**Kick-off: folding quadcopter for spraying, monitoring and cargo**

Our customer rents aircraft by the day to farms and survey crews. It needs a folding electric quadcopter, sold as a bare carrier, to which it fits a 5 litre sprayer, a camera or cargo. Expect strangers' hands, hurried packing and rough grass.

**Size and load**
- 1280 mm class, from rotor axis to rotor axis across the diagonal.
- Folded and standing on its own feet, it fits a van bay 750 x 750 mm and 600 mm high.
- Payload 8 kg; take-off mass 20 kg at most, including a battery of about 4 kg.
- The airframe carries 120 N of thrust at each rotor, also when only two opposite rotors pull.
- A tank 170 mm tall hangs clear of the ground.

**What it must accept**
- The customer's 12-cell packs: 44.4 V, up to 160 x 150 x 80 mm, 7 mm bullet plugs, 20 mm webbing straps. Packs change without tools.
- Motors rated at 4,400 W together, and a 150 W outlet at battery voltage for the payload.
- Our 60 mm satellite receiver with compass, at least 100 mm above the arms' power leads.

**Use**
- Folded and opened about five times a day, without tools. An opened arm locks by itself, and one that is let go must not slam.
- Rain, dust and spray mist. Water that gets in must get out, whether the aircraft is open or folded.
- Live forward video for the pilot, and lights for dusk.
- Blades, arms and legs are replaced in the customer's depot with hand tools.

**Business**
- 400 aircraft a year.
- Factory cost no more than €2,500 without battery and payload.

Processes and suppliers are open. Please come back with a layout, the load path from rotor to frame, and an honest list of what still needs testing.

## Design

## What 20 kg and 120 N ask for

Hover takes 20 × 9.81 / 4 = 49 N from each rotor. The structure is sized for 120 N. With rotors 640 mm from the centre, that puts 120 × 0.64 = 77 N m at the middle of the frame. Battery and payload hang 12 × 9.81 = 118 N on their carrier in hover and 4 × 120 × 12 / 19.9 = 289 N at full thrust, if the whole aircraft weighs the 19.9 kg I expect. I take 320 N. They leave 8 kg for the empty aircraft.

## Getting 1280 mm into a 750 mm bay

| Choice | Option | Result |
|---|---|---|
| Fold | Sideways, near the body | Fits only with the hinge at least 184 mm out. The pivot then carries 120 × 0.456 = 55 N m, and the two arms of a side want the same space |
| | **Down, at mid-length** | 37 N m at the hinge, and thrust presses its faces shut |
| Propeller | 457 mm | 28% more ideal hover power than 584 mm |
| | **584 mm** | 4 × 49^1.5 / √(2 × 1.225 × 0.268) = 1.7 kW ideal |
| | 711 mm | Its 330 mm blade is longer than the 305 mm from rotor to hinge, so it sticks out when stowed |
| Arm tube | Carbon | Saves about 0.2 kg at the same section, but costs more to stock and replace |
| | **Aluminium, 30 x 1 mm** | Strong enough, and within the mass limit with the present motors |
| Load | On brackets under the body | Needs more holes through the shell |
| | **On a tray between the legs** | Comes off with four thumb screws |

The hinge sits 335 mm from the centre. The arm plane is 405 mm above the floor and the pivot 23 mm below that plane. A folded pod's nose hangs 354 mm under the pivot, 28 mm off the floor. A hinge closer in than 307 mm would put it on the ground.

## A hinge that strangers can use

Thrust turns the outer arm upward about the low pivot, so the upper faces carry the moment. If they touch at the top edge, the lever is 56 mm and the 5 mm pivot sees 36.6 / 0.056 = 650 N. The latch holds only the arm's weight and landing shocks.

A clamping screw could be left loose. I use a sprung button with a 3 mm cross pin instead. Two hooks on the outer half push the pin down, and its spring lifts it behind their barbs; pressing the button 3.5 mm frees them.

The outer arm weighs about 1.0 kg, and its centre of mass drops about 305 mm: 1.0 × 9.81 × 0.305 = 3.0 J. Disc springs press friction washers in the pivot. A brake of 1.9 N m would absorb just those 3.0 J and leave nothing for wear, so the nut sets 2.3 N m. Over 90 degrees that absorbs 2.3 × 1.57 = 3.6 J. Lifting the arm takes at most 1.0 × 9.81 × 0.305 + 2.3 = 5.3 N m, or 17 N at the pod.

The leads lie in three loose turns of 9 mm radius inside the inner tube. That stores √(159² + 170²) − 159 = 74 mm; the fold takes about 40 mm.

## From tube to frame

Each arm is gripped by two clamps, 100 and 146 mm from the centre, between plates 36 mm apart. Bending is worst at the outer clamp's edge: 120 × 0.487 = 58 N m on a section modulus of 639 mm³ gives 91 MPa. 6061-T6 yields at about 275 MPa.

If the tube could rock, the outer clamp would take 120 × 540 / 46 = 1,410 N. The plates are therefore 7075-T6, and a dowel keeps each arm from turning.

With two opposite rotors pulling, a 2 mm lower plate would see an estimated 239 MPa, and reach yield if the tubes rocked. It is 3 mm thick, which brings the first case to 239 × 2 / 3 = 159 MPa and the second to about two thirds of yield. The upper plate is 2 mm.

## Turning the rotors

At 4,100 rpm and 75% rotor efficiency, hover takes 424 / 0.75 / 429 = 1.3 N m. The direct-drive motor is rated for 1.3 N m and peaks at 3 N m. It needs no gearbox. Two 6900 bearings carry the shaft, and a clip under the lower one takes the thrust.

At 6,000 rpm a 35 g blade with its centre of mass about 110 mm out pulls 0.035 × 628² × 0.11 = 1,520 N. An 8 mm thick boss round the pivot hole brings the mean stress there to 13 MPa; at the hole's edge I estimate 47 MPa, still to be tested. The blades fold along the arm, and a foam holder ties them to the tube.

## Standing, and carrying the tank

The legs splay 17 degrees to a 452 mm track, which leaves 414 mm between the foam sleeves on the skids. The tray's underside is 203 mm above the floor. Its twelve slots take the battery's straps and more for the payload.

Tray, battery and payload hang on the legs. The sockets' clamps alone would hold them by friction only, so an M3 cross screw with a locknut goes through each socket and its leg. Its share of the 320 N is 80 N.

## Pieces, materials and processes

| Pieces | Material | Process, and what it asks |
|---|---|---|
| Frame plates, tray | 7075-T6 | Laser-cut, flat |
| Arm tubes, legs, skids | 6061-T6 | Sawn tube, holes drilled in jigs |
| Arm clamps, leg sockets, tray clamps, hubs | 6061-T6 | Milled; one arm clamp serves all 16 places |
| Hinge halves | 7075-T6 | Milled, pivot bores reamed |
| Pod halves | A380 | Die cast at 1,600 of each a year; 2 degrees of draft, seats and holes machined |
| Motor bases, bells | 6061-T6 | Turned and milled |
| Canopy, lower shell | ASA | Injection moulded; 2.5 mm walls, 2.5 degrees of draft, bosses and screw wells included |
| Blades, leg tees | PA6-GF30 | Injection moulded |
| Boots, cable bungs | EPDM | Pressed |
| Skid sleeves, blade holders | Foam | Cut from tube, milled from sheet |
| Mast | 316 | Sawn rod, non-magnetic under the compass |

Motor windings and magnets, speed controllers, flight controller, radio, camera, antennas, bearings and screws are bought.

## Power and signals

Two 8 AWG leads run from the battery plugs to a central board, which feeds four keyed outlets, one for each arm. A 5 A fuse protects the 150 W payload socket. Separate regulators supply 5 V to the flight controller and 12 V to the radio and camera. The satellite lead hangs beside the mast and enters at the shell's seam.

## Keeping water moving

A gasket seals each pod's seam, and a bung closes the outer hinge's cable bore. Each pod has one drain for the open arm and another at its nose for the folded one. Boots close the leg ports, and the front box drains at its lowest points.

## Building it, and taking it apart

1. Lower plate, lower clamps, radio, power board and deck.
2. Arms, built aside, then laid on their dowels and clamped.
3. Flight controller, upper plate and lower shell.
4. Legs, skids and tray.
5. Mast, canopy and propellers.

Blades come off from above with two hex keys, once the hub cap is off. An arm needs the canopy and upper plate removed first, which is slow: the price of a closed frame. The customer hasn't yet said how long its depot may take. A side's legs slide down out of their sockets once the tray, clamp screws and cross screws are off; each leg then leaves its tee once the tee's two clamp screws are loosened and a punch has driven out the pin.

## Check against the brief

| Target | Verdict |
|---|---|
| 1280 mm class | Met: 2 × 640 mm |
| Folded 750 x 750 x 600 mm | Met: about 650 x 650 mm with blade holders, 542 mm to the receiver's top |
| 8 kg payload, 20 kg take-off | Missed: 7.6 kg of pieces and 0.3 kg of leads make 7.9 + 4 + 8 = 19.9 kg, still to be weighed, but the motors have no torque to spare at that mass, and stronger ones may add only 0.1 kg |
| 120 N at each rotor | To be tested: only the tube is settled, at 91 MPa; pod, hinge, clamps and plates are not |
| 170 mm tank | Met: 203 mm under the tray, 189 mm under its corner screws |
| Battery, straps, plugs | Met: a 160 x 150 x 80 mm pack finds 176 mm between strap slots, a tray 150 mm wide and at least 137 mm above the tray; 20 mm straps pass 26 mm slots, the plugs have 7 mm bullets, and straps and plugs open by hand |
| Motors 4,400 W, outlet 150 W | Met by ratings: 4 × 1,100 W; 44.4 V × 5 A = 222 W at the fuse |
| Receiver 100 mm above leads | Met: its base is 121 mm above the arm axis, 121 − 11 = 110 mm above the highest turn of the leads |
| Tool-free fold, self-locking, no slam | Provided; wear and dirt to be tested |
| Rain, dust, mist, drainage | To be tested |
| Rough grass | Not shown: a hard landing at 20 kg on one skid has to be worked out for legs, tees and sockets, then drop-tested |
| Video, lights | Fitted: front camera with video transmitter, a lamp in each pod, a status lamp behind; the picture's range and delay, and how far the lamps are seen at dusk, to be tested |
| Depot repair | Hand tools suffice; arm replacement time to be tested |
| 400 a year, €2,500 | Not costed. Aluminium tube, four equal arms, one common clamp and bought electronics help, but prices for tooling, made and bought pieces and assembly have to be added up before release |

Weak spots:
- The lower plate relies on the clamps' grip. If the tubes rock, its stress rises from an estimated 159 MPa to about two thirds of yield. This is the first load test.
- The blades should lift about 105 N at 6,000 rpm, less than the structure's 120 N.
- Hover at 20 kg uses the motors' whole rated torque. Gusts and climbs ask for more and could burn out a winding in flight, so a motor of the same 1,100 W with more continuous torque must be chosen. Its torque, height and mass have to be worked out together: only 0.1 kg is left under the limit, carbon tubes would free another 0.2 kg, and the fold's brake must be set again for the heavier arm.
- Carrying 320 N from tray to frame is missed so far: the tray's bending and sag, its clamps' grip on the legs, and the sockets with their screws and press nuts have to be worked out for it.
- The mast's first mode, estimated at 115 Hz, meets the blade frequency near 3,450 rpm. That is hover at 20 × (3,450 / 4,100)² = 14 kg, so a camera of some 2 kg would keep the compass shaking. Pins back up its glue but don't cure this: a stiffer or damped mast has to be worked out.
- The main supply has no fuse, as is usual on multicopters, because one that fails in flight drops the aircraft. The speed controllers limit current but can't stop a short in the leads or the board, so the customer must confirm that its packs do.

The model below still has the weaker motor, and a tray and clamps that no such sum has sized. I won't release it for flight until the stronger motor is in and the mass limit still holds, the packs' protection is confirmed, the tray's load path and the landing gear are proven on paper, the mast's resonance is cured, frame, hinges, pods and blades have passed their load tests, and the landing gear its drop test.

design.py (build123d, millimetres) builds the pieces and their assembly, and ends with product, the parts list, where each made piece names the folder of its shop programs. Its other words: bodies: what moves as one, the first standing still; joins: how the copies of a body hold; joints: a tree, each at 0 in the pose drawn; stops: copies that meet at the end of a range; springs: their two ends; cables: drawn only; order: each copy with the way it comes from, and how far; show: about six seconds of the product at work; beside: lies by the product; carries: the load of its use; yearly: how many are made in a year; spec: the ratings, loads, sizes and flows of such a product; drives: what moves each axis; tools: tool points with their payload; balances: it walks, flies, swims or balances. Part 1 of 3:

FILE: design.py
"""Folding X quadcopter, 1280 mm, for a 5 litre sprayer, a camera or cargo.

Body coordinates: origin in the plane of the arms, nose toward -Y.
Arm coordinates: the same origin, X out along the arm.
"""
from functools import cache
from math import asin, atan2, copysign, cos, degrees, hypot, radians, sin, sqrt, tan

from build123d import *


# Layout
ROTOR_R, HINGE_R, PROP_R = 640, 335, 292
ARM_Z = 405
HEADING = -45
PROP_ANGLES = (90, 90, 86, 87)
BLADE_ANGLES = (0, -13, 0, 0, 0, 0, 0, 3)

ARM_D, ARM_WALL, ARM_ROOT = 30, 1, 92
LEG_D, SKID_D, GEAR_WALL = 25, 20, 1
MAST_D = 6
SEAT_PLAY = 0.15  # of a bored, slit seat on its drawn tube, which may be 0.1 over size
PLATE_T, UPPER_T, DECK_T, TRAY_T = 3, 2, 1.5, 2  # the lower plate carries arms and legs, and is the thicker

# Holes for screws
CLEAR = {2: 2.4, 2.5: 2.9, 3: 3.4, 4: 4.5}
PITCH = {2: 0.4, 2.5: 0.45, 3: 0.5, 4: 0.7}
PRESS_NUT_D, INSERT_D, INSERT_L = 4.2, 4, 6
BLIND_THREAD, BLIND_DRILL = 7, 9
LEAD_IN, SLIT, SAW_D = 0.5, 1.3, 40
PIN_D, PIN_HOLE, PEG_HOLE = 3, 2.97, 3.1  # pins and pegs: their size, the hole they are pressed in, the hole they locate
DOWEL_L, DOWEL_REACH = 6, 1.5  # a dowel clocks each arm in the frame and each pod on its arm

# Centre frame
FRAME_HALF, PLATE_HALF, PLATE_CORNER = 18, 124, 154
CLAMP_RS, CLAMP_T, CLAMP_HALF, CLAMP_BOLT, CLAMP_GAP = (100, 146), 14, 22, 18.5, 0.4
CLAMP_STAGGER, CLAMP_EAR, CLAMP_THREAD, CLAMP_NOTCH, CLAMP_HOLLOW = 3.5, 10, 8, 14, (11, 7)
CLAMP_SCREWS = [(s * CLAMP_BOLT, s * CLAMP_STAGGER) for s in (1, -1)]  # across and along the arm; the threads lie on the other diagonal
HATCH_HALF, HATCH_CORNER = 66, 82
WINDOW_X, WINDOW_SIZE, MIDDLE_WINDOW, LAMP_NOTCH = 84, (34, 56), 80, (24, 32)
LEAD_WINDOW_AT, LEAD_WINDOW = (-45, 103), (30, 20)
TOP_WINDOW_R, TOP_WINDOW, ARM_WINDOW_D = 88, (26, 80), 30
END_WINDOW_Y, END_WINDOW = 78, (44, 32)
PILLARS = [(sx * 112, sy * 20) for sx in (1, -1) for sy in (1, -1)]
CANOPY_SCREWS = [(sx * 20, sy * 114) for sx in (1, -1) for sy in (1, -1)]
SPACER_D, SPACER_SPIGOT, SPACER_HOLE = 7, (5.2, 1.6), 5.5
BOARD_HALF, BOARD_CUT, BOARD_T, BOARD_Z, BOARD_HOLE = 50, 14, 2, -12, 37
STACK = [(sx * BOARD_HOLE, sy * BOARD_HOLE) for sx in (1, -1) for sy in (1, -1)]
TERMINALS, TERMINAL_PITCH, TERMINAL_HOLE = [(37, 21), (21, 37)], 2.54, 1.6  # M5 board terminal with 4 x 4 pins
TERMINAL_BLOCK, LUG_W = (10.5, 7), 9  # the terminal's side and height; the width of an 8 AWG crimp lug
GUARD_Y, GUARD_WALL, GUARD_ROOF, GUARD_PLAY = (-9, 8), 2, 4, 0.3  # the lugs' guard, about the deck's post
OUTLET_R, OUTLET_PITCH, OUTLET_PIN, OUTLET_END, LEAD_Z = 36, 7.2, 2.5, 68, -5  # XT60PW
SPARE_AT, SPARE_PITCH, SPARE_PIN, SPARE_L = (-36, 20), 5, 1.7, 22  # XT30PW for the payload
HEADERS = [(23, -23), (-20, 24)]  # 5 V to the flight controller, 12 V to the radio
DECK_Z, DECK_POST_D, PAD_T, GROMMET_HOLE, DRIVER_HOLE = 10, 6, 3, 10, 10
CONTROLLER, PORT, PORT_UP = (44, 70, 16), (9, 5, 3), 9
CONTROLLER_PORTS = {1: (-29, -12, 0, 12, 29), -1: (-29, -8, 8, 29)}  # along each side
RADIO, RADIO_Y, RADIO_HOLES = (70, 44, 16), -82, (58, 32)
RADIO_PORT_Y, COAX_X = 8, 24

# Shell
WALL, DRAFT, SKIN = 2.5, 2.5, 0.8  # bosses, and the mould's core side, end a skin under the outside
SHELL_X, SHOULDER_Y, PANEL_Y = 132, 139, 131
PANEL_X, SHOULDER_X, CORNER_SUM = 56, 66, 230
CORNER_R = CORNER_SUM / sqrt(2)
FLOOR_Z, BOX_Z, BOX_X, BOX_Y, BOX_R = -41, -63, 57, -50, 7
PADS, PAD_D, PAD_H, DRAIN_D = [(34, -98), (-34, -98)], 26, 3.5, 2
WING_ROOF, SPINE_ROOF = (54, 480, 700), (49.5, 1100, 430)  # crown height, radius across, radius along
CREASE_Z, CREASE_LEAN = 29, 24
EDGE_R, PLAN_R = 5, 9
BLEND_R, WELL_R = WALL / 2, 1  # inside corners are rounded with half the wall, those beside a screw's head with a little less
LEDGE_Z, LEDGE_R, BROW = 24, 3, 3.5  # the roof stands back from a rounded ledge
PILASTER_X, PILASTER_Y, PILASTER_Z, PILASTER_R = (70, 86), 141.5, 28, 5.5
TONGUE_H, TONGUE_T, TONGUE_PLAY = 3, 1.1, 0.2
COLLAR_NECK, COLLAR_D = 35, 41
WELL_D = 8
BOSS_R, BOSS_HOLE_L = 0.7, 11.5  # the canopy's bosses are cored up to the roof and blended lightly, so that its gloss shows no sink
ANTENNA_Y, ANTENNA_Z, ANTENNA_HOLE, SMA_D, SMA_PITCH = 59, -9, 6.5, 6.35, 0.706  # SMA bulkhead, 1/4-36
STATUS_Z, STATUS_D, STATUS_PITCH = -21, 8, 0.75
CAMERA_Z, CAMERA_D, CAMERA_CASE = -48, 12, (19, 19, 14)  # the camera looks straight ahead through the front wall
PAYLOAD_AT, PAYLOAD_D, PAYLOAD_PITCH, PANEL_PLAY = (-88, -16), 16, 1.5, 0.2  # the payload's socket
LEAD_EXITS, LEAD_D, RELIEF_HOLE = [(-38, 106), (-54, 106)], 6.5, 12.7  # half-inch strain-relief bushes
PLUGS, PLUG_Z = [(-64, 121), (-88, 121)], -187
NOTCH_Y, NOTCH_D = -92, 4.4

# Landing gear
SPLAY, TRACK, LEG_Y, SKID_L = 17, 452, 63, 480
SLEEVE_D, SLEEVE_GRIP = 38, 0.4
END_SLEEVE, END_SLEEVE_L, MID_SLEEVE_L = 90, 156, 80
SKID_Z = SLEEVE_D / 2 - ARM_Z
SOCKET_D, SOCKET_L, SOCKET_BASE, SOCKET_SEAT, SOCKET_SPOT = 29, 37, 8, 5.5, 6.5
SOCKET_SCREWS = [(-6, 18), (-16, 12), (-16, -12), (-6, -18)]
SOCKET_FOOT, SOCKET_BORE = [(11, 9), (-4, 22), (-11, 22), (-23, 15)], 20
SOCKET_PORT, PORT_PLAY = [(13.3, 13.4), (8.5, 14.9), (-1, 22.8), (-12, 22.8), (-25, 15.6)], 0.4
BOOT_T, BOOT_LAP, BOOT_RIM, BOOT_BARB, BOOT_GRIP, BOOT_ENDS = 1.5, 2, 2, 0.6, 0.1, (11.5, 3)
SOCKET_EAR_X, SOCKET_EAR_Z = 18.5, -32
SOCKET_SLIT, SOCKET_SAW = 2, (29, 0)  # the slit parts the whole outboard wall, so that the sleeve closes on the leg before the ears meet
SOCKET_CROSS_Y, SOCKET_CROSS_Z, SOCKET_CROSS_SPOT = 14, -30, 7  # a cross screw backs the clamp; it sits on two spot faces under the boot
EAR_HALF, EAR_FILLET = 6, 5.5
TEE_L, TEE_H, TEE_WALL, TEE_SCREW, TEE_EAR, TEE_SLIT = 42, 30, 3, (17.5, 22.5), 9.5, 1.5
TEE_SOCKET_WALL, TEE_EAR_D, TEE_BLEND, TEE_WEB = 3.5, 9, 2, 4  # long ears, close to the leg and blended into its socket
TEE_FLAT, TEE_FLAT_D = 14, 8  # for the screw through the skid
TEE_SEAT, TEE_LEDGE, TEE_PIN_Z, TEE_PIN_L, WASHER_T = 12, 1.5, 20, 30, 0.5  # the leg stands on a ledge and is pinned
TRAY_SIZE, TRAY_Z, TRAY_SCREW_X, TRAY_SCREW_L = (300, 150), -202, 140, 16
TRAY_BREAK = 0.3  # on the edges that hands and straps meet
SLOT_XS, SLOT_Y, SLOT_SIZE, STRAP_T = (20, 90, 97), 42, (3.5, 26), 1.3
RING_D, RING_LOW, RING_TOP, TAB_L, TAB_LOW, TAB_STEP, TAB_HEEL = 30, -12, 7, 34, -2, 17.5, 20.5
RING_SCREWS, RING_SAW_X = [(18.5, -2.7), (18.5, -8.7)], 29

# Arm hinge, about the middle of its closed faces
KNUCKLE_HALF, KNUCKLE_TOP, KNUCKLE_LOW = 18, 33, -17
BLOCK_T, FLANGE_T, SLEEVE_END, HINGE_SLEEVE_D, CABLE_BORE = 10, 9, 50, 34, 24
CABLE_ROOM, CABLE_ROOM_R, CABLE_FLOOR = 28, 6, 3.5
BUNG_FLANGE, BUNG_BARB, BUNG_GRIP = (27, 1.5), (0.8, 2), 0.2  # the bung in the outer half's cable bore
BUNDLE_R, ARM_LEADS = 3.2, [(4.4, -30), (4.4, 210), (3, 90)]  # an arm's two supply leads and its throttle lead: diameter, and angle in the bundle
PIVOT_Z, PIVOT_HOLE, PIVOT_L, PIVOT_THREAD = -23, 5, 35, 10  # shoulder screw 5 f9 x 35, M4; the shoulder ends inside the far cheek
LUG_R, LUG_HALF, FORK_OUTSIDE, FORK_MOUTH, HEEL_L, FOLD = 5.5, 10, 17.5, 2, 10, 90
# The fold's brake: the pivot's nut is set until the disc springs press the lug's two washers with 890 N. That gives 2.3 N m,
# or 3.6 J over the fold, of which the arm's fall takes 3 J. A keyed sleeve leads the force through the fork's near cheek
BRAKE_D, BRAKE_T, BRAKE_PLAY = 11, 1, 0.5
BRAKE_SLEEVE, BRAKE_HEAD, BRAKE_FLATS, BRAKE_GROOVE = (7, 7), (11, 1.5), 7.4, (7.5, 1.5)
BRAKE_SPRING, BRAKE_STACK = (5.2, 12, 0.6, 0.95), 2.6  # two nested pairs in series, 3.1 free
KEEL_START, KEEL_LOW, KEEL_SCREWS, KEEL_SCREW_Z, KEEL_SAW = 30, -24.5, (35, 45), -20.7, (32, -31)
PEG_X, PEG_FLAT = 28, 6.4  # a screw on each side pegs the tube
LATCH_X, LATCH_Z, LATCH_TRAVEL, LATCH_PLAY, PIN_SLOT = -5, 23.5, 3.5, 0.25, 3.1
LATCH_WINDOW = (26, 18.5, 29.5)
STEM_D, STEM_LOW, STEM_BORE_L, BUTTON_D, BUTTON_T, SPRING_L = 5, 16.5, 25, 8, 2, 10
SPRING_D, SPRING_WIRE, SPRING_FREE, SPRING_COILS = 7, 0.6, 15, 5  # the latch's spring
HOOK_Y, HOOK_TOP, HOOK_TIP, HOOK_NOSE = (5, 10), 28, -12.5, 22.5
HOOK_BARB, HOOK_RAMP, HOOK_POINT = -7.3, 15, 1  # the ramp meets the pin at 23 degrees at most, and pushes it down even when dry

# Motor pod, about the rotor's axis
POD_R, POD_H, POD_WALL, POD_DRAFT, NOSE_X, NOSE_HALF = 35, 11.5, 2.5, 2, 44, 20
HOOD_X, HOOD_SLOPE = 49, 25
POD_MOUTH, POD_STOP, POD_SLEEVE_R, POD_CONE_X = -97, -52, 18, -33
RIB_PITCH, RIB_H, RIBS, FIN_H, FIN_START, FINS = 4.5, 1.5, 10, 4.5, -42, 19
POD_CLAMPS = [(x, y) for x in (-86, -77) for y in (20, -20)]
POD_EAR, POD_EAR_L, POD_EAR_HALF, POD_DOWEL_X = 7, 22.4, 23.5, -68
POD_GUSSET, POD_POCKET, POD_POCKET_R = 2.8, 7, 0.7  # each screw sits in a pocket between two gussets
GASKET_T, GASKET_W = 1, 3  # squeezed by a fifth in the gap between the halves
NUB_X, NUB_D, NUB_Z = FIN_START + 1.5 * RIB_PITCH, 6, 19  # the drain of the spread arm
KEEL_FIN, NOSE_DRAIN_X = 4.4, 40  # the fin along the middle ends in the drain of the folded arm
POD_SCREWS, POD_SCREW_SEAT, POD_SPOT, POD_PAD_D = [(14, 24), (14, -24)], 5, 6, 7
LENS_DOME, LENS_FLANGE, LENS_NECK, LENS_WALL = (26, 9.4, 5), (37, 9.6, 2), (24, 7.6, 4), 1.2
LENS_SCREW_Y, LENS_THREAD, LENS_DRILL, LENS_BOSS = 15.5, 5, 6, (8, 5)
LAMP_BOARD, LAMP_LEAD = (26, 8.2, 1.6), 9
ESC, ESC_X = (56, 34, 13), -2

# Outrunner 6215
SEAT_Z, BASE_D, BASE_T, SPIGOT_D, SPIGOT_Z = 12, 62, 2.5, 25, 10
STATOR_D, STATOR_BORE, STATOR_Z, STATOR_H, WINDING, TEETH, POLES, AIR_GAP = 62, 38, 18, 15, 2, 24, 28, 0.4
BEARING_BORE, BEARING_D, BEARING_W, BEARING_PRESS, HUB_TOP = 10, 22, 6, 0.015, 35
BEARING_GAP, BALL_CIRCLE, BALL_D = (13.8, 14), 15.7, 2.4
UPPER_BEARING_Z, JOURNAL_D = 28, 9.992  # 10 g5
HOLLOW_D, HOLLOW_Z, HOLLOW_W = 32, 22.5, 4  # lightens the base between its bearings
# Four ball-bearing disc springs in series, 2.8 free, load both bearings with 52 N in their 1.7 gap, and with 40 N if it is 0.4 wider;
# pressed on, the rotor sinks 0.3 until they lie flat, which they bear
PRELOAD_SPRING, PRELOAD_SPRINGS = (10.2, 18.8, 0.35, 0.7), 4
BASE_SCREWS = [(sx * 11, sy * 11) for sx in (1, -1) for sy in (1, -1)]
PLUG_X, PLUG_SLOT, PLUG_NOSE, PLUG_LOW, PLUG_TOP = -25.5, (7, 20), (6, 18), -3, 14  # the motor's plug mates as the pod is shut
PHASES = [(PLUG_X, y) for y in (-5.5, 0, 5.5)]
BELL_D, YOKE_BORE, YOKE_Z, YOKE_TOP, YOKE_PRESS = 70, 67, 15, 37, 0.08
BELL_LOW, BELL_UNDER, BELL_TOP, BELL_WEB = 33.2, 36, 42, 2
FAN_ROOM, VANES, VANE_T = (18, 32), 10, 2.5  # the fan over the windings, from radius to radius
VENT_H, VENT_SAW, VENT_R = 2.5, 20, 38  # a slot in the rim between each two vanes
TRIM_SCREWS = [(0, 16.5), (0, -16.5)]  # they take the washers that balance the rotor
SHAFT_LOW, SHAFT_HEAD, SHAFT_PRESS, GLUE = 6.8, (13, 2), 0.03, 0.04
CLIP_GROOVE, CLIP_T, CLIP_SLOT, CLIP_Z, SHIM_D = 8, 1, 1.05, 9.7, 13  # shims over the clip and under the springs bear on the inner rings only

# Propeller, about the rotor's axis on top of the bell
BLADE_PIVOT, HUB_SQUARE, HUB_END_R, HUB_T, HUB_PAD_D, HUB_PAD_H = 25, 26, 9.5, 4, 18, 7.5
HUB_SCREWS = [(sx * 9, sy * 9) for sx in (1, -1) for sy in (1, -1)]
POST_D, POST_BORE, ROOT_T, ROOT_R, ROOT_HOLE, NECK_L = 5, 3.2, 5.5, 13, 8.2, 12
EYE_D, EYE_T = 16.5, 8  # a boss round the pivot's hole, where the blade's 1,500 N strain the root most
BUSH_D, BUSH_BORE, BUSH_PILOT, BUSH_SEAT, SHIM_T = 8, 5.5, 1, 8.05, 0.5
DISC_SPRING, DISC_GAP = (8.2, 16, 0.4, 0.75), 1.2  # two DIN 2093 C in series press with 105 to 160 N in any gap from 1.45 to 0.95
CAP_T, CAP_RIB, CAP_HOLE, CAP_SPOT = 3, (40, 7, 2), 4.1, (6.2, 1)
BLADE_Z = HUB_PAD_H + SHIM_T + EYE_T / 2
CAP_Z = HUB_PAD_H + 2 * SHIM_T + EYE_T + DISC_GAP
CAMBER = 0.055  # of the chord; with 8.8 inches of pitch it lifts 105 N at 6,000 rpm
NOSE_SHARE = 0.45  # the round nose's share of a section's thickness
TAIL_T = 0.8  # the thinnest trailing edge that the mould fills
CHORD_STEPS, CHORD_SWELL = (0, 0.06, 0.16, 0.3, 0.5, 0.75, 1), (0, 0.55, 0.88, 1, 0.87, 0.5, 0)
# from the pivot: leading edge, trailing edge, their heights, thickness, thickness of the trailing edge
BLADE_ROWS = [
    (NECK_L, ROOT_R, -ROOT_R, 0, 0, ROOT_T, ROOT_T),
    (16, 13.2, -14.2, 0.2, -0.6, 5.5, 4.7),
    (21, 13.8, -18, 0.9, -2.7, 5.4, 3),
    (26, 14.8, -23, 2, -5.6, 5.2, 1.7),
    (32, 16, -28, 3.2, -8.2, 4.8, 1.1),
    (42, 17, -31, 4.2, -9.8, 4.4, TAIL_T),
    (59, 17, -31, 4.7, -10.2, 4, TAIL_T),
    (82, 16.5, -28.5, 4.6, -9.2, 3.7, TAIL_T),
    (112, 15, -25, 3.6, -6.9, 3.3, TAIL_T),
    (147, 13.5, -21, 2.3, -4.9, 2.9, TAIL_T),
    (182, 11.5, -17.5, 1, -4, 2.5, TAIL_T),
    (215, 10, -14, -0.1, -3.7, 2.1, TAIL_T),
    (239, 8.5, -11.5, -0.9, -3.6, 1.8, TAIL_T),
    (254, 7.5, -10, -1.4, -3.6, 1.6, TAIL_T),
    (262, 6, -8.5, -1.7, -3.5, 1.4, TAIL_T),
    (265.5, 3.8, -6.5, -2, -3.3, 1.3, TAIL_T),
    (PROP_R - BLADE_PIVOT, 1, -4, -2.3, -2.9, 1.2, TAIL_T),
]

# Foam holder that ties a rotor's two stowed blades to the arm, about the tube's axis, Y toward the rotor's top
HOLDER_HALF, HOLDER_Y, HOLDER_T, HOLDER_R, HOLDER_CHAMFER = 39, (-12, 70), 15, 12, 10
HOLDER_GRIP, HOLDER_NICK, HOLDER_NICKS = 2, (3.4, 3), 5
HOLDER_SLOT, HOLDER_SLOT_AT, STOW_ANGLE = (26, 3.4), (17, 52.5), 92
HOLDERS_AT, HOLDER_PITCH = (-25, 400), 90

# Satellite mast; its first mode, at 115 Hz, lies over the rotors' 100 Hz and under the blades' 136 Hz of a loaded hover
MAST_R, MAST_CLAMP_T, MAST_CLAMP_R, MAST_SCREW_Y, MAST_EAR = 195, 9, 17.5, 21, (24, 3.5)
MAST_FOOT, MAST_BOSS_TOP, MAST_L, MAST_HOLE = 17, 31, 102, 6.1
MAST_PIN_D, MAST_PIN_L, MAST_PIN_IN = 2, 10, 5  # a spring pin at each end backs the glue and keeps the compass's heading
PUCK_D, PUCK_Z, PUCK_SEAT = 60, 121, (38, 2.5, 11, 11)

# Sizes that follow
PLATE_Z = -FRAME_HALF - PLATE_T
UPPER_Z = FRAME_HALF + UPPER_T
SOCKET_X = TRACK / 2 - (PLATE_Z - SKID_Z) * tan(radians(SPLAY))
RING_X = TRACK / 2 - (TRAY_Z - SKID_Z) * tan(radians(SPLAY))
LEG_L = (PLATE_Z - SKID_Z) / cos(radians(SPLAY)) - SOCKET_BASE - TEE_SEAT
SKID_HOLES = (SKID_L / 2 - LEG_Y, SKID_L / 2 + LEG_Y)
STRAP_X = SLOT_XS[1] - SLOT_SIZE[0] / 2 + STRAP_T
INNER_TUBE_L = HINGE_R - BLOCK_T - ARM_ROOT
OUTER_TUBE_L = ROTOR_R + POD_STOP - HINGE_R - FLANGE_T
INNER_DOWEL, OUTER_DOWEL = HINGE_R - BLOCK_T - CLAMP_RS[0], OUTER_TUBE_L + POD_DOWEL_X - POD_STOP
RADIO_SCREWS = [(sx * RADIO_HOLES[0] / 2, RADIO_Y + sy * RADIO_HOLES[1] / 2) for sx in (1, -1) for sy in (1, -1)]
FORK_INSIDE = (-LUG_HALF - BRAKE_T - BRAKE_PLAY, LUG_HALF + BRAKE_T)
BRAKE_TOP = LUG_HALF + BRAKE_T + BRAKE_SLEEVE[1]
PRELOAD_Z = UPPER_BEARING_Z + BEARING_W + SPIGOT_Z - CLIP_Z
MAST_PINS = (MAST_FOOT + MAST_PIN_IN, MAST_FOOT + MAST_L - MAST_PIN_IN)
GEAR_SIDES = [(1, 1), (1, -1), (-1, 1), (-1, -1)]
STRAP_SLOTS = [(sx * x, sy * SLOT_Y) for x in SLOT_XS for sx, sy in GEAR_SIDES]
POST_WAY = (BLADE_PIVOT - HUB_SCREWS[0][0], HUB_SCREWS[0][1])
BLADE_FOLD = round(180 - degrees(atan2(POST_WAY[1], POST_WAY[0]) + asin((ROOT_R + POST_D / 2) / hypot(*POST_WAY))), 1)
UP = (Align.CENTER, Align.CENTER, Align.MIN)
DOWN = (Align.CENTER, Align.CENTER, Align.MAX)
CUT = Mode.SUBTRACT
LEANING = Rot(0, SPLAY, 0)  # level directions, seen from a leg


# ---------------------------------------------------------------- features used throughout

def bore(at, way, d, depth):
    """A round hole in the piece being built."""
    add(Solid.make_cylinder(d / 2, depth, Plane(at, z_dir=way)), mode=CUT)


def countersink(at, way, d, size=LEAD_IN):
    add(Solid.make_cone(d / 2 + size, d / 2, size, Plane(at, z_dir=way)), mode=CUT)


def tapped(at, way, d):
    """A blind thread at its major diameter, and the tap drill's hole beyond it."""
    bore(at, way, d, BLIND_THREAD)
    bore(at, way, d - PITCH[d], BLIND_DRILL)


def turned(points, mode=Mode.ADD):
    """Revolves (radius, z) points about Z in the piece being built."""
    revolve(Face(Wire.make_polygon([(r, 0, z) for r, z in points])), Axis.Z, mode=mode)


def turn(x, y, angle):
    c, s = cos(radians(angle)), sin(radians(angle))
    return x * c - y * s, x * s + y * c


def both_sides(points):
    """An outline from its half on the +Y side."""
    return points + [(x, -y) for x, y in reversed(points)]


def octagon(half, corner, radius):
    """A square whose corners are cut at that distance from its middle."""
    with BuildSketch() as sketch:
        Rectangle(2 * half, 2 * half)
        Rectangle(2 * corner, 2 * corner, rotation=45, mode=Mode.INTERSECT)
        fillet(sketch.vertices(), radius)
    return sketch.sketch


def make_tube(d, wall, length, peg_at=None, dowel_at=None):
    """A peg's hole goes through both walls, a dowel's through the wall at +X."""
    with BuildPart() as tube:
        with BuildSketch():
            Circle(d / 2)
            Circle(d / 2 - wall, mode=CUT)
        extrude(amount=length)
        if peg_at:
            bore((0, -d, peg_at), (0, 1, 0), PEG_HOLE, 2 * d)
        if dowel_at:
            bore((0, 0, dowel_at), (1, 0, 0), PEG_HOLE, d)
    return tube.part


# ---------------------------------------------------------------- centre frame

LOWER_BOLTS, UPPER_BOLTS = ([turn(r + side * along, across, 45 + 90 * k) for k in range(4) for r in CLAMP_RS for across, along in CLAMP_SCREWS] for side in (1, -1))
SOCKET_BOLTS = [(sx * (SOCKET_X + x), sy * LEG_Y + sx * y) for sx, sy in GEAR_SIDES for x, y in SOCKET_SCREWS]
STACK_BOLTS = [turn(x, y, -HEADING) for x, y in STACK]


def make_lower_plate():
    """Carries the arms, the legs and the electronics."""
    with BuildPart() as plate:
        with BuildSketch():
            add(octagon(PLATE_HALF, PLATE_CORNER, 6))
            with Locations((0, PLATE_HALF)):
                RectangleRounded(*LAMP_NOTCH, 3, mode=CUT)
            with Locations((WINDOW_X, 0), (-WINDOW_X, 0)):
                RectangleRounded(*WINDOW_SIZE, 8, mode=CUT)
            RectangleRounded(MIDDLE_WINDOW, MIDDLE_WINDOW, 12, mode=CUT)
            with Locations((0, END_WINDOW_Y), (0, -END_WINDOW_Y)):
                RectangleRounded(*END_WINDOW, 8, mode=CUT)
            with Locations(LEAD_WINDOW_AT):
                RectangleRounded(*LEAD_WINDOW, 6, mode=CUT)
            with Locations(*STACK_BOLTS, *SOCKET_BOLTS):
                Circle(PRESS_NUT_D / 2, mode=CUT)
            with Locations(*CANOPY_SCREWS):
                Circle(SPACER_HOLE / 2, mode=CUT)
            with Locations(*LOWER_BOLTS, *PILLARS, *RADIO_SCREWS):
                Circle(CLEAR[3] / 2, mode=CUT)
            with PolarLocations(CLAMP_RS[0], 4, 45):  # for the dowels' tails
                Circle(CLEAR[3] / 2, mode=CUT)
        extrude(amount=PLATE_T)
    return plate.part


def make_upper_plate():
    """Closes the frame round a hatch for the flight controller."""
    with BuildPart() as plate:
        with BuildSketch():
            add(octagon(PLATE_HALF, PLATE_CORNER, 6))
            add(octagon(HATCH_HALF, HATCH_CORNER, 8), mode=CUT)
            with PolarLocations(TOP_WINDOW_R, 4):
                RectangleRounded(*TOP_WINDOW, 9, mode=CUT)
            with PolarLocations(sum(CLAMP_RS) / 2, 4, 45):
                Circle(ARM_WINDOW_D / 2, mode=CUT)
            with Locations(*UPPER_BOLTS, *PILLARS, *CANOPY_SCREWS):
                Circle(CLEAR[3] / 2, mode=CUT)
        extrude(amount=UPPER_T)
    return plate.part


def spacer_outside():
    spigot, deep = SPACER_SPIGOT
    return [(spigot / 2 - 0.2, -deep), (spigot / 2, 0.2 - deep), (spigot / 2, 0), (SPACER_D / 2, 0), (SPACER_D / 2, 2 * FRAME_HALF)]


def make_canopy_spacer():
    """Takes a canopy screw's squeeze between the plates; its spigot keeps it there when the screw is out."""
    with BuildPart() as spacer:
        turned([(CLEAR[3] / 2, -SPACER_SPIGOT[1]), *spacer_outside(), (CLEAR[3] / 2, 2 * FRAME_HALF)])
    return spacer.part


def board_outline():
    return octagon(BOARD_HALF, (2 * BOARD_HALF - BOARD_CUT) / sqrt(2), 2)


def make_deck():
    """Bridges the distribution board and carries the flight controller."""
    with BuildPart() as deck:
        with BuildSketch():
            add(board_outline())
            with Locations(HEADERS[0]):
                Circle(GROMMET_HOLE / 2, mode=CUT)
            with Locations(*TERMINALS):  # a driver reaches the battery terminals through these
                Circle(DRIVER_HOLE / 2, mode=CUT)
            with Locations(*STACK):
                Circle(CLEAR[3] / 2, mode=CUT)
        extrude(amount=DECK_T)
    return deck.part


def make_power_board():
    """Battery terminals, current sensor, outlets for the arms and the payload, and two regulators."""
    with BuildPart() as board:
        with BuildSketch():
            Rectangle(2 * BOARD_HALF, 2 * BOARD_HALF)
            chamfer(vertices(), BOARD_CUT)
            with Locations(*STACK):
                Circle(1.6, mode=CUT)
            with PolarLocations(OUTLET_R, 4), GridLocations(0, OUTLET_PITCH, 1, 2):
                Circle(OUTLET_PIN / 2 + 0.1, mode=CUT)
            with Locations(SPARE_AT), GridLocations(0, SPARE_PITCH, 1, 2):
                Circle(SPARE_PIN / 2 + 0.1, mode=CUT)
            with Locations(*TERMINALS), GridLocations(TERMINAL_PITCH, TERMINAL_PITCH, 4, 4):
                Circle(TERMINAL_HOLE / 2, mode=CUT)
        extrude(amount=BOARD_T)
    return board.part


def make_lug_guard():
    """Sheathes the deck's post between the battery poles. It is keyed on both terminals, and its two tunnels keep the lugs from turning."""
    high, channel = DECK_Z - BOARD_Z - BOARD_T - GUARD_PLAY, LUG_W + 2 * GUARD_PLAY
    poles = [turn(x - BOARD_HOLE, y - BOARD_HOLE, -HEADING) for x, y in TERMINALS]
    with BuildPart() as guard:
        with BuildSketch():
            with Locations((0, sum(GUARD_Y) / 2)):
                RectangleRounded(2 * (poles[0][0] + GUARD_WALL) + channel, GUARD_Y[1] - GUARD_Y[0], 1)
            with Locations(*poles):
                RectangleRounded(TERMINAL_BLOCK[0] + 2 * GUARD_PLAY, TERMINAL_BLOCK[0] + 2 * GUARD_PLAY, GUARD_PLAY, rotation=HEADING, mode=CUT)
            Circle(DECK_POST_D / 2 + GUARD_PLAY / 2, mode=CUT)
        extrude(amount=high)
        with Locations(*[(x, 0) for x, _ in poles]):
            Box(channel, 2 * BOARD_CUT, high - GUARD_ROOF, align=UP, mode=CUT)
        countersink((0, 0, 0), (0, 0, 1), DECK_POST_D + GUARD_PLAY)
    return guard.part


def make_arm_clamp():
    """Half of a tube clamp: two screws at 0.8 N m draw it to its fellow, two more fix it to a plate."""
    with BuildPart() as clamp:
        with BuildSketch():
            with Locations((0, (FRAME_HALF + CLAMP_GAP) / 2)):
                Rectangle(2 * CLAMP_HALF, FRAME_HALF - CLAMP_GAP)
            Circle(ARM_D / 2, mode=CUT)
            with Locations((0, FRAME_HALF)), GridLocations(2 * CLAMP_HOLLOW[0], 0, 2, 1):
                Circle(CLAMP_HOLLOW[1] / 2, mode=CUT)
        extrude(amount=CLAMP_T / 2, both=True)
        for side in (1, -1):  # no edge digs into the tube
            countersink((0, 0, side * CLAMP_T / 2), (0, 0, -side), ARM_D)
        for x, z in CLAMP_SCREWS:
            with BuildSketch(Plane.XZ.offset(-CLAMP_EAR)):
                with Locations((copysign(CLAMP_NOTCH + CLAMP_T / 2, x), copysign(CLAMP_T / 2, z))):
                    RectangleRounded(CLAMP_T, CLAMP_T, 2.8)
            extrude(amount=-FRAME_HALF, mode=CUT)
            bore((x, 0, z), (0, 1, 0), CLEAR[3], CLAMP_EAR)
            bore((x, 0, -z), (0, 1, 0), 3 - PITCH[3], FRAME_HALF)
            bore((x, CLAMP_GAP, -z), (0, 1, 0), 3, CLAMP_THREAD)
            bore((x, FRAME_HALF, -z), (0, -1, 0), 3, CLAMP_THREAD)
        bore((0, 0, 0), (0, 1, 0), PIN_HOLE, FRAME_HALF)
    return clamp.part


# ---------------------------------------------------------------- shell

def plan(points, inset, radius):
    """A rounded outline in the plane of the seam, drawn in by inset."""
    with BuildSketch() as sketch:
        Polygon(*points, align=None)
        if inset:
            offset(amount=-inset, kind=Kind.INTERSECTION)
        fillet(sketch.vertices(), radius - inset)
    return sketch.sketch


def wing_plan(inset, radius=PLAN_R):
    """The raised side of the shell, with two arm faces."""
    step = (SHOULDER_Y - PANEL_Y) / (SHOULDER_X - PANEL_X)
    rear = [(SHELL_X, CORNER_SUM - SHELL_X), (CORNER_SUM - SHOULDER_Y, SHOULDER_Y), (SHOULDER_X, SHOULDER_Y), (PANEL_X - 16, PANEL_Y - 16 * step)]
    return plan(both_sides(rear), inset, radius)


def pilaster_plan(inset):
    """The upright rib on a wing's two shoulders."""
    return plan(both_sides([(x, PILASTER_Y) for x in PILASTER_X[::-1]]), inset, PILASTER_R)


def spine_plan(inset, half=78, rear=PANEL_Y, radius=PLAN_R):
    return plan([(half, rear), (-half, rear), (-half, -PANEL_Y), (half, -PANEL_Y)], inset, radius)


def crown(height, across, along, inset):
    """All that lies under a roof with two radii."""
    tight, wide = sorted((across, along))
    with BuildPart() as roof:
        with BuildSketch(Plane.XZ if across < along else Plane.YZ) as arch:
            with Locations((0, height - tight)):
                Circle(tight - inset)
            with Locations((0, 0)):
                Rectangle(320, 200, mode=Mode.INTERSECT)
        hinge = Axis((0, 0, height - wide), (1, 0, 0) if across < along else (0, 1, 0))
        revolve(arch.sketch.rotate(hinge, -25), hinge, 50)
    return roof.part


def plinth(outline, height, radius):
    with BuildPart() as solid:
        extrude(outline, height, taper=DRAFT)
        fillet(solid.faces().sort_by(Axis.Z)[-1].edges(), radius)
    return solid.part


def tub(outline, depth, radius):
    """A plinth turned over sideways, to hang from the seam."""
    return plinth(outline, depth, radius).rotate(Axis.Y, 180)


@cache
def canopy_body(inset):
    """The canopy as a solid: a low spine between two creased wings, on a skirt with four pilasters."""
    with BuildPart() as wing:
        extrude(wing_plan(inset + BROW, PLAN_R + BROW), 60, (0, 0, 1), taper=DRAFT)
        add(crown(*WING_ROOF, inset), mode=Mode.INTERSECT)
        crease = Plane((PANEL_X, 0, CREASE_Z), z_dir=(cos(radians(CREASE_LEAN)), 0, -sin(radians(CREASE_LEAN))))
        split(bisect_by=crease.offset(inset), keep=Keep.TOP)
        roof = wing.faces().filter_by(GeomType.PLANE, reverse=True).sort_by(SortBy.AREA)[-1]
        fillet([e for e in roof.edges() if abs(crease.offset(inset).to_local_coords(e.center()).Z) > 0.1], EDGE_R - inset)
        fillet([e for e in wing.faces().filter_by(crease)[0].edges() if e.center().Z > 1], BLEND_R)
    with BuildPart() as spine:
        extrude(spine_plan(inset + BROW, radius=PLAN_R + BROW), 60, (0, 0, 1), taper=DRAFT)
        add(crown(*SPINE_ROOF, inset), mode=Mode.INTERSECT)
        fillet(spine.faces().filter_by(GeomType.PLANE, reverse=True).sort_by(SortBy.AREA)[-1].edges(), EDGE_R - inset)
    with BuildPart() as whole:
        add(spine.part)
        with PolarLocations(0, 2):
            add(wing.part)
        creases = whole.edges().filter_by(lambda e: e.length > PANEL_Y and e.center().Z > CREASE_Z)
        fillet(creases.sort_by(lambda e: abs(e.center().X))[:2], BLEND_R)
        add(plinth(spine_plan(inset), LEDGE_Z - inset, LEDGE_R - inset))
        with PolarLocations(0, 2):
            add(plinth(wing_plan(inset), LEDGE_Z - inset, LEDGE_R - inset))
            add(plinth(pilaster_plan(inset), PILASTER_Z - inset, LEDGE_R - inset))
    return whole.part


def seam_outline(inset):
    with BuildSketch() as outline:
        add(spine_plan(inset))
        with PolarLocations(0, 2):
            add(wing_plan(inset))
            add(pilaster_plan(inset))
    return outline.sketch


def box_blend(inset):
    """The radio's box with a rounded root, which runs out into its sides short of the front wall."""
    half, front, floor = BOX_X + 2, BOX_R - PANEL_Y, FLOOR_Z + inset
    with BuildPart() as blend:
        add(tub(plan([(half, BOX_Y), (-half, BOX_Y), (-half, front), (half, front)], inset, BOX_R), -BOX_Z - inset, 3.5 - inset))
        with Locations((0, (BOX_Y + front) / 2, floor)):
            Box(2 * half, BOX_Y - front, 1, align=UP)
        fillet(blend.faces().filter_by(Plane.XY).filter_by_position(Axis.Z, floor - 0.1, floor + 0.1)[0].inner_wires()[0].edges(), BLEND_R + inset)
    return blend.part


@cache
def belly_body(inset):
    """The lower shell as a solid, with the radio's box under its nose."""
    with BuildPart() as whole:
        add(tub(spine_plan(inset), -FLOOR_Z - inset, 4 - inset))
        with PolarLocations(0, 2):
            add(tub(wing_plan(inset), -FLOOR_Z - inset, 4 - inset))
            add(tub(pilaster_plan(inset), -FLOOR_Z - inset, LEDGE_R - inset))
        add(box_blend(inset))
        add(tub(spine_plan(inset, BOX_X + 2, BOX_Y, BOX_R), -BOX_Z - inset, 3.5 - inset))
        with Locations(*[(x, y, BOX_Z + inset) for x, y in PADS]):
            Cone(PAD_D / 2 - PAD_H - inset / 2, PAD_D / 2 - inset / 2, PAD_H, align=DOWN)
        fillet(whole.edges(Select.LAST).filter_by(GeomType.CIRCLE), BLEND_R)
    return whole.part


def seam_openings():
    """The four arm ports, and the notch for the satellite receiver's lead."""
    port = Solid.make_cylinder(COLLAR_NECK / 2, 12, Plane.YZ.offset(CORNER_R - 8))
    notch = Solid.make_cylinder(NOTCH_D / 2, 12, Plane((-SHELL_X - 2, NOTCH_Y, 0), z_dir=(1, 0, 0)))
    return [port.rotate(Axis.Z, 45 + 90 * k) for k in range(4)] + [notch]


def make_canopy():
    with BuildPart() as canopy:
        add(canopy_body(0))
        add(canopy_body(WALL), mode=CUT)
        extrude(seam_outline(WALL - TONGUE_T - TONGUE_PLAY + 0.1), TONGUE_H + TONGUE_PLAY, (0, 0, 1), mode=CUT)
        for x, y in CANOPY_SCREWS:  # bosses for inserts
            add(Solid.make_cone(4, 4.4, 20, Plane((x, y, UPPER_Z))) & canopy_body(SKIN))
            fillet(canopy.edges(Select.LAST).filter_by(lambda e: e.center().Z > CREASE_Z), BOSS_R)
            bore((x, y, UPPER_Z), (0, 0, 1), INSERT_D, BOSS_HOLE_L)
            fillet(canopy.edges(Select.LAST).filter_by(GeomType.CIRCLE).sort_by(Axis.Z)[-1], BOSS_R)
        add(seam_openings(), mode=CUT)
    return canopy.part


def on_wall(distance, z, angle):
    """A place on the lower shell's outside, X square to the drafted wall."""
    return Rot(0, 0, angle) * Pos(distance + z * tan(radians(DRAFT)), 0, z) * Rot(0, DRAFT, 0)


ANTENNAS = [Pos(0, ANTENNA_Y) * on_wall(SHELL_X, ANTENNA_Z, angle) for angle in (0, 180)]
STATUS = on_wall(PANEL_Y, STATUS_Z, 90)
CAMERA = on_wall(PANEL_Y, CAMERA_Z, -90)
WALL_HOLES = [(place, ANTENNA_HOLE) for place in ANTENNAS] + [(STATUS, STATUS_D + PANEL_PLAY), (CAMERA, CAMERA_D + PANEL_PLAY)]
WELLS = [(x, y, BOX_Z if y < BOX_Y else FLOOR_Z) for x, y in PILLARS + CANOPY_SCREWS]


def well(x, y, floor, grow):
    """A screw well from the floor up to the lower plate, thickened by grow."""
    height = PLATE_Z - WALL + grow - floor - grow / 2
    return Solid.make_cone(WELL_D / 2 + 0.8 * grow + height * tan(radians(1.5)), WELL_D / 2 + 0.8 * grow, height, Plane((x, y, floor + grow / 2)))


def port_outline(grow=0):
    """The opening in the floor for a leg socket's foot, about the top of the leg's axis."""
    with BuildSketch() as outline:
        Polygon(*both_sides(SOCKET_PORT), align=None)
        fillet(vertices().filter_by(lambda v: v.X < 0), 4)
        if grow:
            offset(amount=grow, kind=Kind.INTERSECTION)
    return outline.sketch


def socket_port(sx, sy):
    """The opening through which a leg socket goes in, and the arch in the side wall that hugs its sleeve."""
    r, slant = SOCKET_D / 2 + PORT_PLAY, radians(SPLAY + DRAFT)
    inside = SHELL_X - WALL + PLATE_Z * tan(radians(DRAFT)) - SOCKET_X
    with BuildPart() as port:
        extrude(Pos(0, 0, FLOOR_Z - 1) * port_outline(), 3 * WALL, (0, 0, 1))
        with BuildSketch(Plane.YZ):
            with Locations((0, PLATE_Z - inside * cos(radians(SPLAY)) / sin(slant))):
                Ellipse(r, r / sin(slant))
            Rectangle(2 * EAR_HALF + 3, SOCKET_L, align=(Align.CENTER, Align.MAX))  # for the root of the ears
            with Locations((0, PLATE_Z)):
                Rectangle(2 * SOCKET_D, PLATE_Z - FLOOR_Z + 1, align=(Align.CENTER, Align.MAX), mode=Mode.INTERSECT)
        extrude(amount=SOCKET_D)
    return Pos(0, sy * LEG_Y) * Rot(0, 0, 90 - 90 * sx) * Pos(SOCKET_X, 0) * port.part


@cache
def lower_shell_moulding():
    with BuildPart() as shell:
        add(belly_body(0))
        add(belly_body(WALL), mode=CUT)
        with BuildSketch():
            add(seam_outline(WALL - TONGUE_T + 0.1))
            add(seam_outline(WALL), mode=CUT)
        extrude(amount=TONGUE_H)
        for x, y, floor in WELLS:
            add(well(x, y, floor, WALL))
            fillet(shell.edges(Select.LAST).filter_by(GeomType.CIRCLE).sort_by(Axis.Z)[0], BLEND_R)
            add(well(x, y, floor, 0), mode=CUT)
            fillet(shell.edges(Select.LAST).filter_by(GeomType.CIRCLE).sort_by(Axis.Z)[-1], WELL_R)
            bore((x, y, PLATE_Z), (0, 0, -1), CLEAR[3], WALL)
        for sx, sy in GEAR_SIDES:
            add(socket_port(sx, sy), mode=CUT)
        for x, y in LEAD_EXITS:
            bore((x, y, FLOOR_Z), (0, 0, 1), RELIEF_HOLE, WALL)
        bore((*PAYLOAD_AT, FLOOR_Z), (0, 0, 1), PAYLOAD_D + PANEL_PLAY, WALL)
        for x, y in PADS:  # drains at the lowest places
            bore((x, y, BOX_Z - PAD_H), (0, 0, 1), DRAIN_D, WALL)
        add(seam_openings(), mode=CUT)
        for k in range(4):  # the tongue stops at the collars
            add(Rot(0, 0, 45 + 90 * k) * Solid.make_box(12, COLLAR_NECK, 5, Plane((CORNER_R - 8, -COLLAR_NECK / 2, 0))), mode=CUT)
        with Locations((-SHELL_X, NOTCH_Y, 0)):
            Box(12, NOTCH_D, 5, align=UP, mode=CUT)
    return shell.part


def make_lower_shell():
    with BuildPart() as shell:
        add(lower_shell_moulding())
        for place, d in WALL_HOLES:
            bore((place * Pos(1, 0, 0)).position, -place.x_axis.direction, d, WALL + 2)
    return shell.part


def make_leg_boot():
    """Snaps into a leg's port from below and seals on the socket's sleeve; Z0 is the floor's underside."""
    r, lean = SOCKET_D / 2 - BOOT_GRIP, radians(SPLAY)
    with BuildPart() as boot:
        extrude(port_outline(BOOT_GRIP), WALL, (0, 0, 1))
        extrude(Pos(0, 0, WALL) * port_outline(BOOT_BARB), BOOT_T, (0, 0, 1), taper=30)
        extrude(port_outline(-BOOT_RIM), WALL + BOOT_T, (0, 0, 1), mode=CUT)
        split(bisect_by=Plane.YZ.offset(BOOT_ENDS[1]), keep=Keep.BOTTOM)
        extrude(port_outline(BOOT_LAP), BOOT_T, (0, 0, -1))
        with BuildSketch():
            with Locations(((PLATE_Z - FLOOR_Z + BOOT_T / 2) * tan(lean), 0)):
                Ellipse(r / cos(lean), r)
        extrude(amount=-BOOT_T, mode=CUT)
        split(bisect_by=Plane.YZ.offset(BOOT_ENDS[0]), keep=Keep.BOTTOM)
    return boot.part

# ---------------------------------------------------------------- landing gear

def eared_ring(d, reach):
    """A ring's outline with a pair of clamp ears toward +X."""
    with BuildSketch() as ring:
        Circle(d / 2)
        Rectangle(reach, 2 * EAR_HALF, align=(Align.MIN, Align.CENTER))
        fillet(ring.vertices().filter_by(lambda v: 0 < v.X < d / 2), EAR_FILLET)
    return ring.sketch


def clamp_screw_hole(x, z, d):
    """Spot face, clearance in the near ear and thread in the far one."""
    bore((x, EAR_HALF, z), (0, 1, 0), 2 * d, 8)
    bore((x, 0, z), (0, 1, 0), CLEAR[d], EAR_HALF)
    bore((x, 0, z), (0, -1, 0), d, EAR_HALF + 8)


def saw_cut(start, end, width=SLIT):
    """The slit that a saw leaves whose centre goes from start to end in the XZ plane."""
    with BuildSketch(Plane.XZ) as cut:
        SlotCenterPoint(((start[0] + end[0]) / 2, (start[1] + end[1]) / 2), end, SAW_D)
    extrude(cut.sketch, width / 2, both=True, mode=CUT)


def make_leg_socket():
    """Z runs up the leg; the top face lies against the lower plate. The clamp screw takes 0.4 N m."""
    reach = SOCKET_EAR_X + 4
    with BuildPart() as socket:
        with BuildSketch(Plane.XY.offset(-SOCKET_BASE)):  # foot plate
            Circle(SOCKET_D / 2)
            with BuildSketch(mode=Mode.PRIVATE) as foot:
                Polygon(*both_sides(SOCKET_FOOT), align=None)
                fillet(foot.vertices().filter_by(lambda v: v.X < 5), 4)
            add(foot.sketch)
        extrude(amount=20)
        extrude(Pos(0, 0, -SOCKET_L) * eared_ring(SOCKET_D, reach), SOCKET_L, (0, 0, 1))
        split(bisect_by=Plane(LEANING), keep=Keep.BOTTOM)
        with BuildSketch(Plane.XZ):
            with Locations((SOCKET_D / 2, SOCKET_EAR_Z + 5)):
                RectangleRounded(30, 60, EAR_FILLET, align=Align.MIN)
        extrude(amount=30, both=True, mode=CUT)
        bore((0, 0, -SOCKET_L), (0, 0, 1), LEG_D + SEAT_PLAY, SOCKET_L - SOCKET_BASE)
        bore((0, 0, -SOCKET_L), (0, 0, 1), SOCKET_BORE, 2 * SOCKET_L)
        countersink((0, 0, -SOCKET_L), (0, 0, 1), LEG_D + SEAT_PLAY)
        saw_cut((SOCKET_SAW[0], -80), SOCKET_SAW, SOCKET_SLIT)
        clamp_screw_hole(SOCKET_EAR_X, SOCKET_EAR_Z, 3)
        bore((0, -SOCKET_D, SOCKET_CROSS_Z), (0, 1, 0), CLEAR[3], 2 * SOCKET_D)
        for side in (1, -1):
            bore((0, side * SOCKET_CROSS_Y, SOCKET_CROSS_Z), (0, side, 0), SOCKET_CROSS_SPOT, 8)
        for x, y in SOCKET_SCREWS:
            seat = LEANING * Pos(x, y, -SOCKET_SEAT)
            bore(seat.position, seat.z_axis.direction, CLEAR[3], 10)
            bore(seat.position, -seat.z_axis.direction, SOCKET_SPOT, 12)
    return socket.part


def make_tray_clamp():
    """Z runs up the leg; the tab and the ring's top are level."""
    with BuildPart() as clamp:
        with BuildSketch(Plane.XY.offset(RING_LOW)) as outline:
            add(eared_ring(RING_D, RING_SCREWS[0][0] + 3.5))
            Rectangle(TAB_L, 2 * EAR_HALF, align=(Align.MAX, Align.CENTER))
            fillet(outline.vertices().filter_by(lambda v: -RING_D / 2 < v.X < -5), EAR_FILLET)
            fillet(outline.vertices().group_by(Axis.X)[0], 3)
        extrude(amount=40)
        with Locations((-TAB_HEEL, 0, TAB_LOW)):
            Box(30, 40, 20, align=(Align.MAX, Align.CENTER, Align.MAX), mode=CUT)
        split(bisect_by=Plane(LEANING * Pos(0, 0, RING_TOP)), keep=Keep.BOTTOM)
        with Locations(LEANING * Pos(-TAB_STEP, 0, 0)):
            Box(40, 40, 20, align=(Align.MAX, Align.CENTER, Align.MIN), mode=CUT)
        bore((0, 0, RING_LOW), (0, 0, 1), LEG_D + SEAT_PLAY, 40)
        countersink((0, 0, RING_LOW), (0, 0, 1), LEG_D + SEAT_PLAY)
        saw_cut((RING_SAW_X, -40), (RING_SAW_X, 40))
        for x, z in RING_SCREWS:
            clamp_screw_hole(x, z, 2.5)
        seat = LEANING * Pos(TRAY_SCREW_X - RING_X, 0, 0)
        bore(seat.position, -seat.z_axis.direction, 4, 13)
    return clamp.part


def tee_cores():
    """The drafted cores of the skid's bore, from either end, and of the leg's bore with the slit; the seats are bored afterwards."""
    skid, leg, half = SKID_D / 2, LEG_D / 2, TEE_L / 2
    end = ALONG_Y * make_round((0, 0), (skid - 0.4, 0), (skid - 0.15, half - 0.7), (skid + LEAD_IN, half), (0, half))
    with BuildPart() as upright:
        turned([(0, 3), (leg - TEE_LEDGE - 0.2, 3), (leg - TEE_LEDGE, TEE_SEAT), (leg - 0.4, TEE_SEAT), (leg - 0.15, TEE_H), (0, TEE_H)])
        with BuildSketch():
            Rectangle(TEE_SLIT, 2 * TEE_L)
        extrude(amount=TEE_H, taper=-0.6)
    return end, end.rotate(Axis.Z, 180), upright.part


def tee_moulding():
    cores, r = tee_cores(), LEG_D / 2 + TEE_SOCKET_WALL
    with BuildPart() as tee:
        turned([(0, -3), (LEG_D / 2, -3), (r, 4), (r, TEE_H), (0, TEE_H)])
        with BuildSketch(Plane.YZ):
            with Locations((0, TEE_SCREW[1])):
                SlotCenterToCenter(2 * TEE_SCREW[0], TEE_EAR_D)
        extrude(amount=TEE_EAR, both=True, taper=1.5)
        fillet([e for e in tee.edges(Select.LAST) if abs(hypot(e.center().X, e.center().Y) - r) < 0.01
                and all(abs(v.Z - TEE_SCREW[1]) < TEE_EAR_D / 2 + 0.01 for v in e.vertices())], TEE_BLEND)
        Cylinder(SKID_D / 2 + TEE_WALL, TEE_L, rotation=(90, 0, 0))
        with BuildSketch(Plane.YZ):  # webs tie the ears to the skid's barrel
            Rectangle(TEE_L - 2, TEE_SCREW[1], align=(Align.CENTER, Align.MIN))
        extrude(amount=TEE_WEB, both=True, taper=1.5)
        with BuildSketch(Plane.YZ):
            Circle(TEE_FLAT_D / 2 + 1)
        extrude(amount=TEE_FLAT, both=True, taper=1.5)
        for side in (1, -1):
            with BuildSketch(Plane((side * TEE_FLAT, 0, 0), z_dir=(side, 0, 0))):
                Circle(TEE_FLAT_D / 2)
            extrude(amount=TEE_WALL, taper=-3, mode=CUT)
        add(cores, mode=CUT)
        for y in (TEE_SCREW[0], -TEE_SCREW[0]):
            bore((-TEE_EAR, y, TEE_SCREW[1]), (1, 0, 0), CLEAR[3], 2 * TEE_EAR)
    return tee.part


def make_tee():
    """Wraps the skid (along Y) and the leg (along Z); two screws clamp the leg, and a third goes through the skid and clamps that; 0.3 N m each."""
    with BuildPart() as tee:
        add(tee_moulding())
        bore((0, -TEE_L, 0), (0, 1, 0), SKID_D, 2 * TEE_L)
        bore((0, 0, TEE_SEAT), (0, 0, 1), LEG_D, TEE_H)
        countersink((0, 0, TEE_H), (0, 0, -1), LEG_D)
        bore((-LEG_D, 0, TEE_PIN_Z), (1, 0, 0), PIN_D, 2 * LEG_D)
        bore((-LEG_D, 0, 0), (1, 0, 0), PEG_HOLE, 2 * LEG_D)
    return tee.part


def tray_blank():
    with BuildPart() as tray:
        with BuildSketch():
            RectangleRounded(*TRAY_SIZE, 5)
            with Locations(*STRAP_SLOTS):
                SlotOverall(SLOT_SIZE[1], SLOT_SIZE[0], rotation=90, mode=CUT)
        extrude(amount=TRAY_T)
        with GridLocations(2 * TRAY_SCREW_X, 2 * LEG_Y, 2, 2):
            Hole(CLEAR[4] / 2)
    return tray.part


def make_tray():
    with BuildPart() as tray:
        add(tray_blank())
        chamfer([e for e in tray.faces().filter_by(Plane.XY).edges() if not e.is_closed], TRAY_BREAK)
    return tray.part


def make_leg():
    """Pinned in its tee along Y, and screwed in its socket along X."""
    with BuildPart() as leg:
        add(make_tube(LEG_D, GEAR_WALL, LEG_L, TEE_PIN_Z - TEE_SEAT))
        bore((-LEG_D, 0, LEG_L + SOCKET_BASE + SOCKET_CROSS_Z), (1, 0, 0), CLEAR[3], 2 * LEG_D)
    return leg.part


def make_skid():
    with BuildPart() as skid:
        add(make_tube(SKID_D, GEAR_WALL, SKID_L))
        for z in SKID_HOLES:
            bore((0, -SKID_D, z), (0, 1, 0), PEG_HOLE, 2 * SKID_D)
    return skid.part


def make_end_sleeve():
    return make_tube(SLEEVE_D, (SLEEVE_D - SKID_D + SLEEVE_GRIP) / 2, END_SLEEVE_L)


def make_middle_sleeve():
    return make_tube(SLEEVE_D, (SLEEVE_D - SKID_D + SLEEVE_GRIP) / 2, MID_SLEEVE_L)


# ---------------------------------------------------------------- arms

def make_inner_tube():
    return make_tube(ARM_D, ARM_WALL, INNER_TUBE_L, PEG_X - BLOCK_T, INNER_DOWEL)


def make_outer_tube():
    return make_tube(ARM_D, ARM_WALL, OUTER_TUBE_L, PEG_X - FLANGE_T, OUTER_DOWEL)


def sleeve_section():
    """A hinge's tube socket with its keel toward +X, and a flat on each side for a screw's head."""
    r, corner = HINGE_SLEEVE_D / 2, (PEG_FLAT / 2, KNUCKLE_HALF)
    touch = turn(r, 0, degrees(atan2(corner[1], corner[0])) - 90 + degrees(asin(r / hypot(*corner))))
    with BuildSketch() as section:
        add(eared_ring(HINGE_SLEEVE_D, -KEEL_LOW))
        Polygon(*both_sides([touch, corner, (-corner[0], corner[1]), (-touch[0], touch[1])]), align=None)
    return section.sketch


def hinge_sleeve(way, root):
    """Adds a hinge half's plate and its slit tube socket, toward +X or -X."""
    with BuildSketch(Plane.YZ) as plate:
        with Locations((0, (KNUCKLE_TOP + KNUCKLE_LOW) / 2)):
            Rectangle(2 * KNUCKLE_HALF, KNUCKLE_TOP - KNUCKLE_LOW)
        fillet(plate.vertices().group_by(Axis.Y)[-1], 2)
    extrude(plate.sketch, root, (way, 0, 0))
    section = Plane.YZ * Rot(0, 0, -90) * sleeve_section()
    extrude(Pos(way * root, 0, 0) * section, SLEEVE_END - root, (way, 0, 0))
    with BuildSketch(Plane.XZ) as relief:
        with Locations((way * SLEEVE_END / 2, KNUCKLE_LOW)):
            Rectangle(SLEEVE_END, 10, align=(Align.CENTER, Align.MAX))
        with Locations((way * (KEEL_START + SLEEVE_END) / 2, KEEL_LOW)):
            RectangleRounded(SLEEVE_END - KEEL_START, 20, 3, align=(Align.CENTER, Align.MIN), mode=CUT)
    extrude(relief.sketch, KNUCKLE_HALF, both=True, mode=CUT)
    bore((way * root, 0, 0), (way, 0, 0), ARM_D + SEAT_PLAY, SLEEVE_END)
    countersink((way * SLEEVE_END, 0, 0), (-way, 0, 0), ARM_D + SEAT_PLAY)
    with BuildSketch(Plane.YZ) as room:  # the closing faces can't pinch the leads
        RectangleRounded(CABLE_ROOM, CABLE_ROOM, CABLE_ROOM_R)
    extrude(room.sketch, root - CABLE_FLOOR, (way, 0, 0), mode=CUT)
    bore((0, 0, 0), (way, 0, 0), CABLE_BORE, root)
    countersink((way * (root - CABLE_FLOOR), 0, 0), (way, 0, 0), CABLE_BORE)
    saw_cut((way * 80, KEEL_SAW[1]), (way * KEEL_SAW[0], KEEL_SAW[1]))
    for x in KEEL_SCREWS:
        clamp_screw_hole(way * x, KEEL_SCREW_Z, 3)
    bore((way * PEG_X, -KNUCKLE_HALF, 0), (0, 1, 0), 3, 2 * KNUCKLE_HALF)


def make_inner_hinge():
    """The fixed half: latch block above the tube, one lug below."""
    with BuildPart() as half:
        hinge_sleeve(-1, BLOCK_T)
        with BuildSketch(Plane.XZ) as lug:
            Polygon((0, KNUCKLE_LOW + 1), (-BLOCK_T, KNUCKLE_LOW + 1), (-BLOCK_T, KNUCKLE_LOW), (-8, KNUCKLE_LOW), (-4, PIVOT_Z - LUG_R),
                    (LUG_R, PIVOT_Z - LUG_R), (LUG_R, PIVOT_Z + 2.8), (1.2, KNUCKLE_LOW - 0.3), (0, KNUCKLE_LOW - 0.3), align=None)
            fillet(lug.vertices().filter_by(lambda v: v.Y < PIVOT_Z + 3), LUG_R - 0.3)
            fillet(lug.vertices().filter_by(lambda v: abs(v.X + 8) < 0.01), 2)
        extrude(amount=LUG_HALF, both=True)
        bore((0, -KNUCKLE_HALF, PIVOT_Z), (0, 1, 0), PIVOT_HOLE, 2 * KNUCKLE_HALF)
        with BuildSketch(Plane.YZ):
            with Locations((0, (LATCH_WINDOW[1] + LATCH_WINDOW[2]) / 2)):
                RectangleRounded(LATCH_WINDOW[0], LATCH_WINDOW[2] - LATCH_WINDOW[1], 2.8)
        extrude(amount=-BLOCK_T, mode=CUT)
        with BuildSketch(Plane.XZ):
            with Locations((LATCH_X, LATCH_Z - LATCH_TRAVEL / 2)):
                SlotOverall(LATCH_TRAVEL + PIN_D, PIN_SLOT, rotation=90)
        extrude(amount=KNUCKLE_HALF, both=True, mode=CUT)
        bore((LATCH_X, 0, KNUCKLE_TOP), (0, 0, -1), STEM_D, STEM_BORE_L)
    return half.part
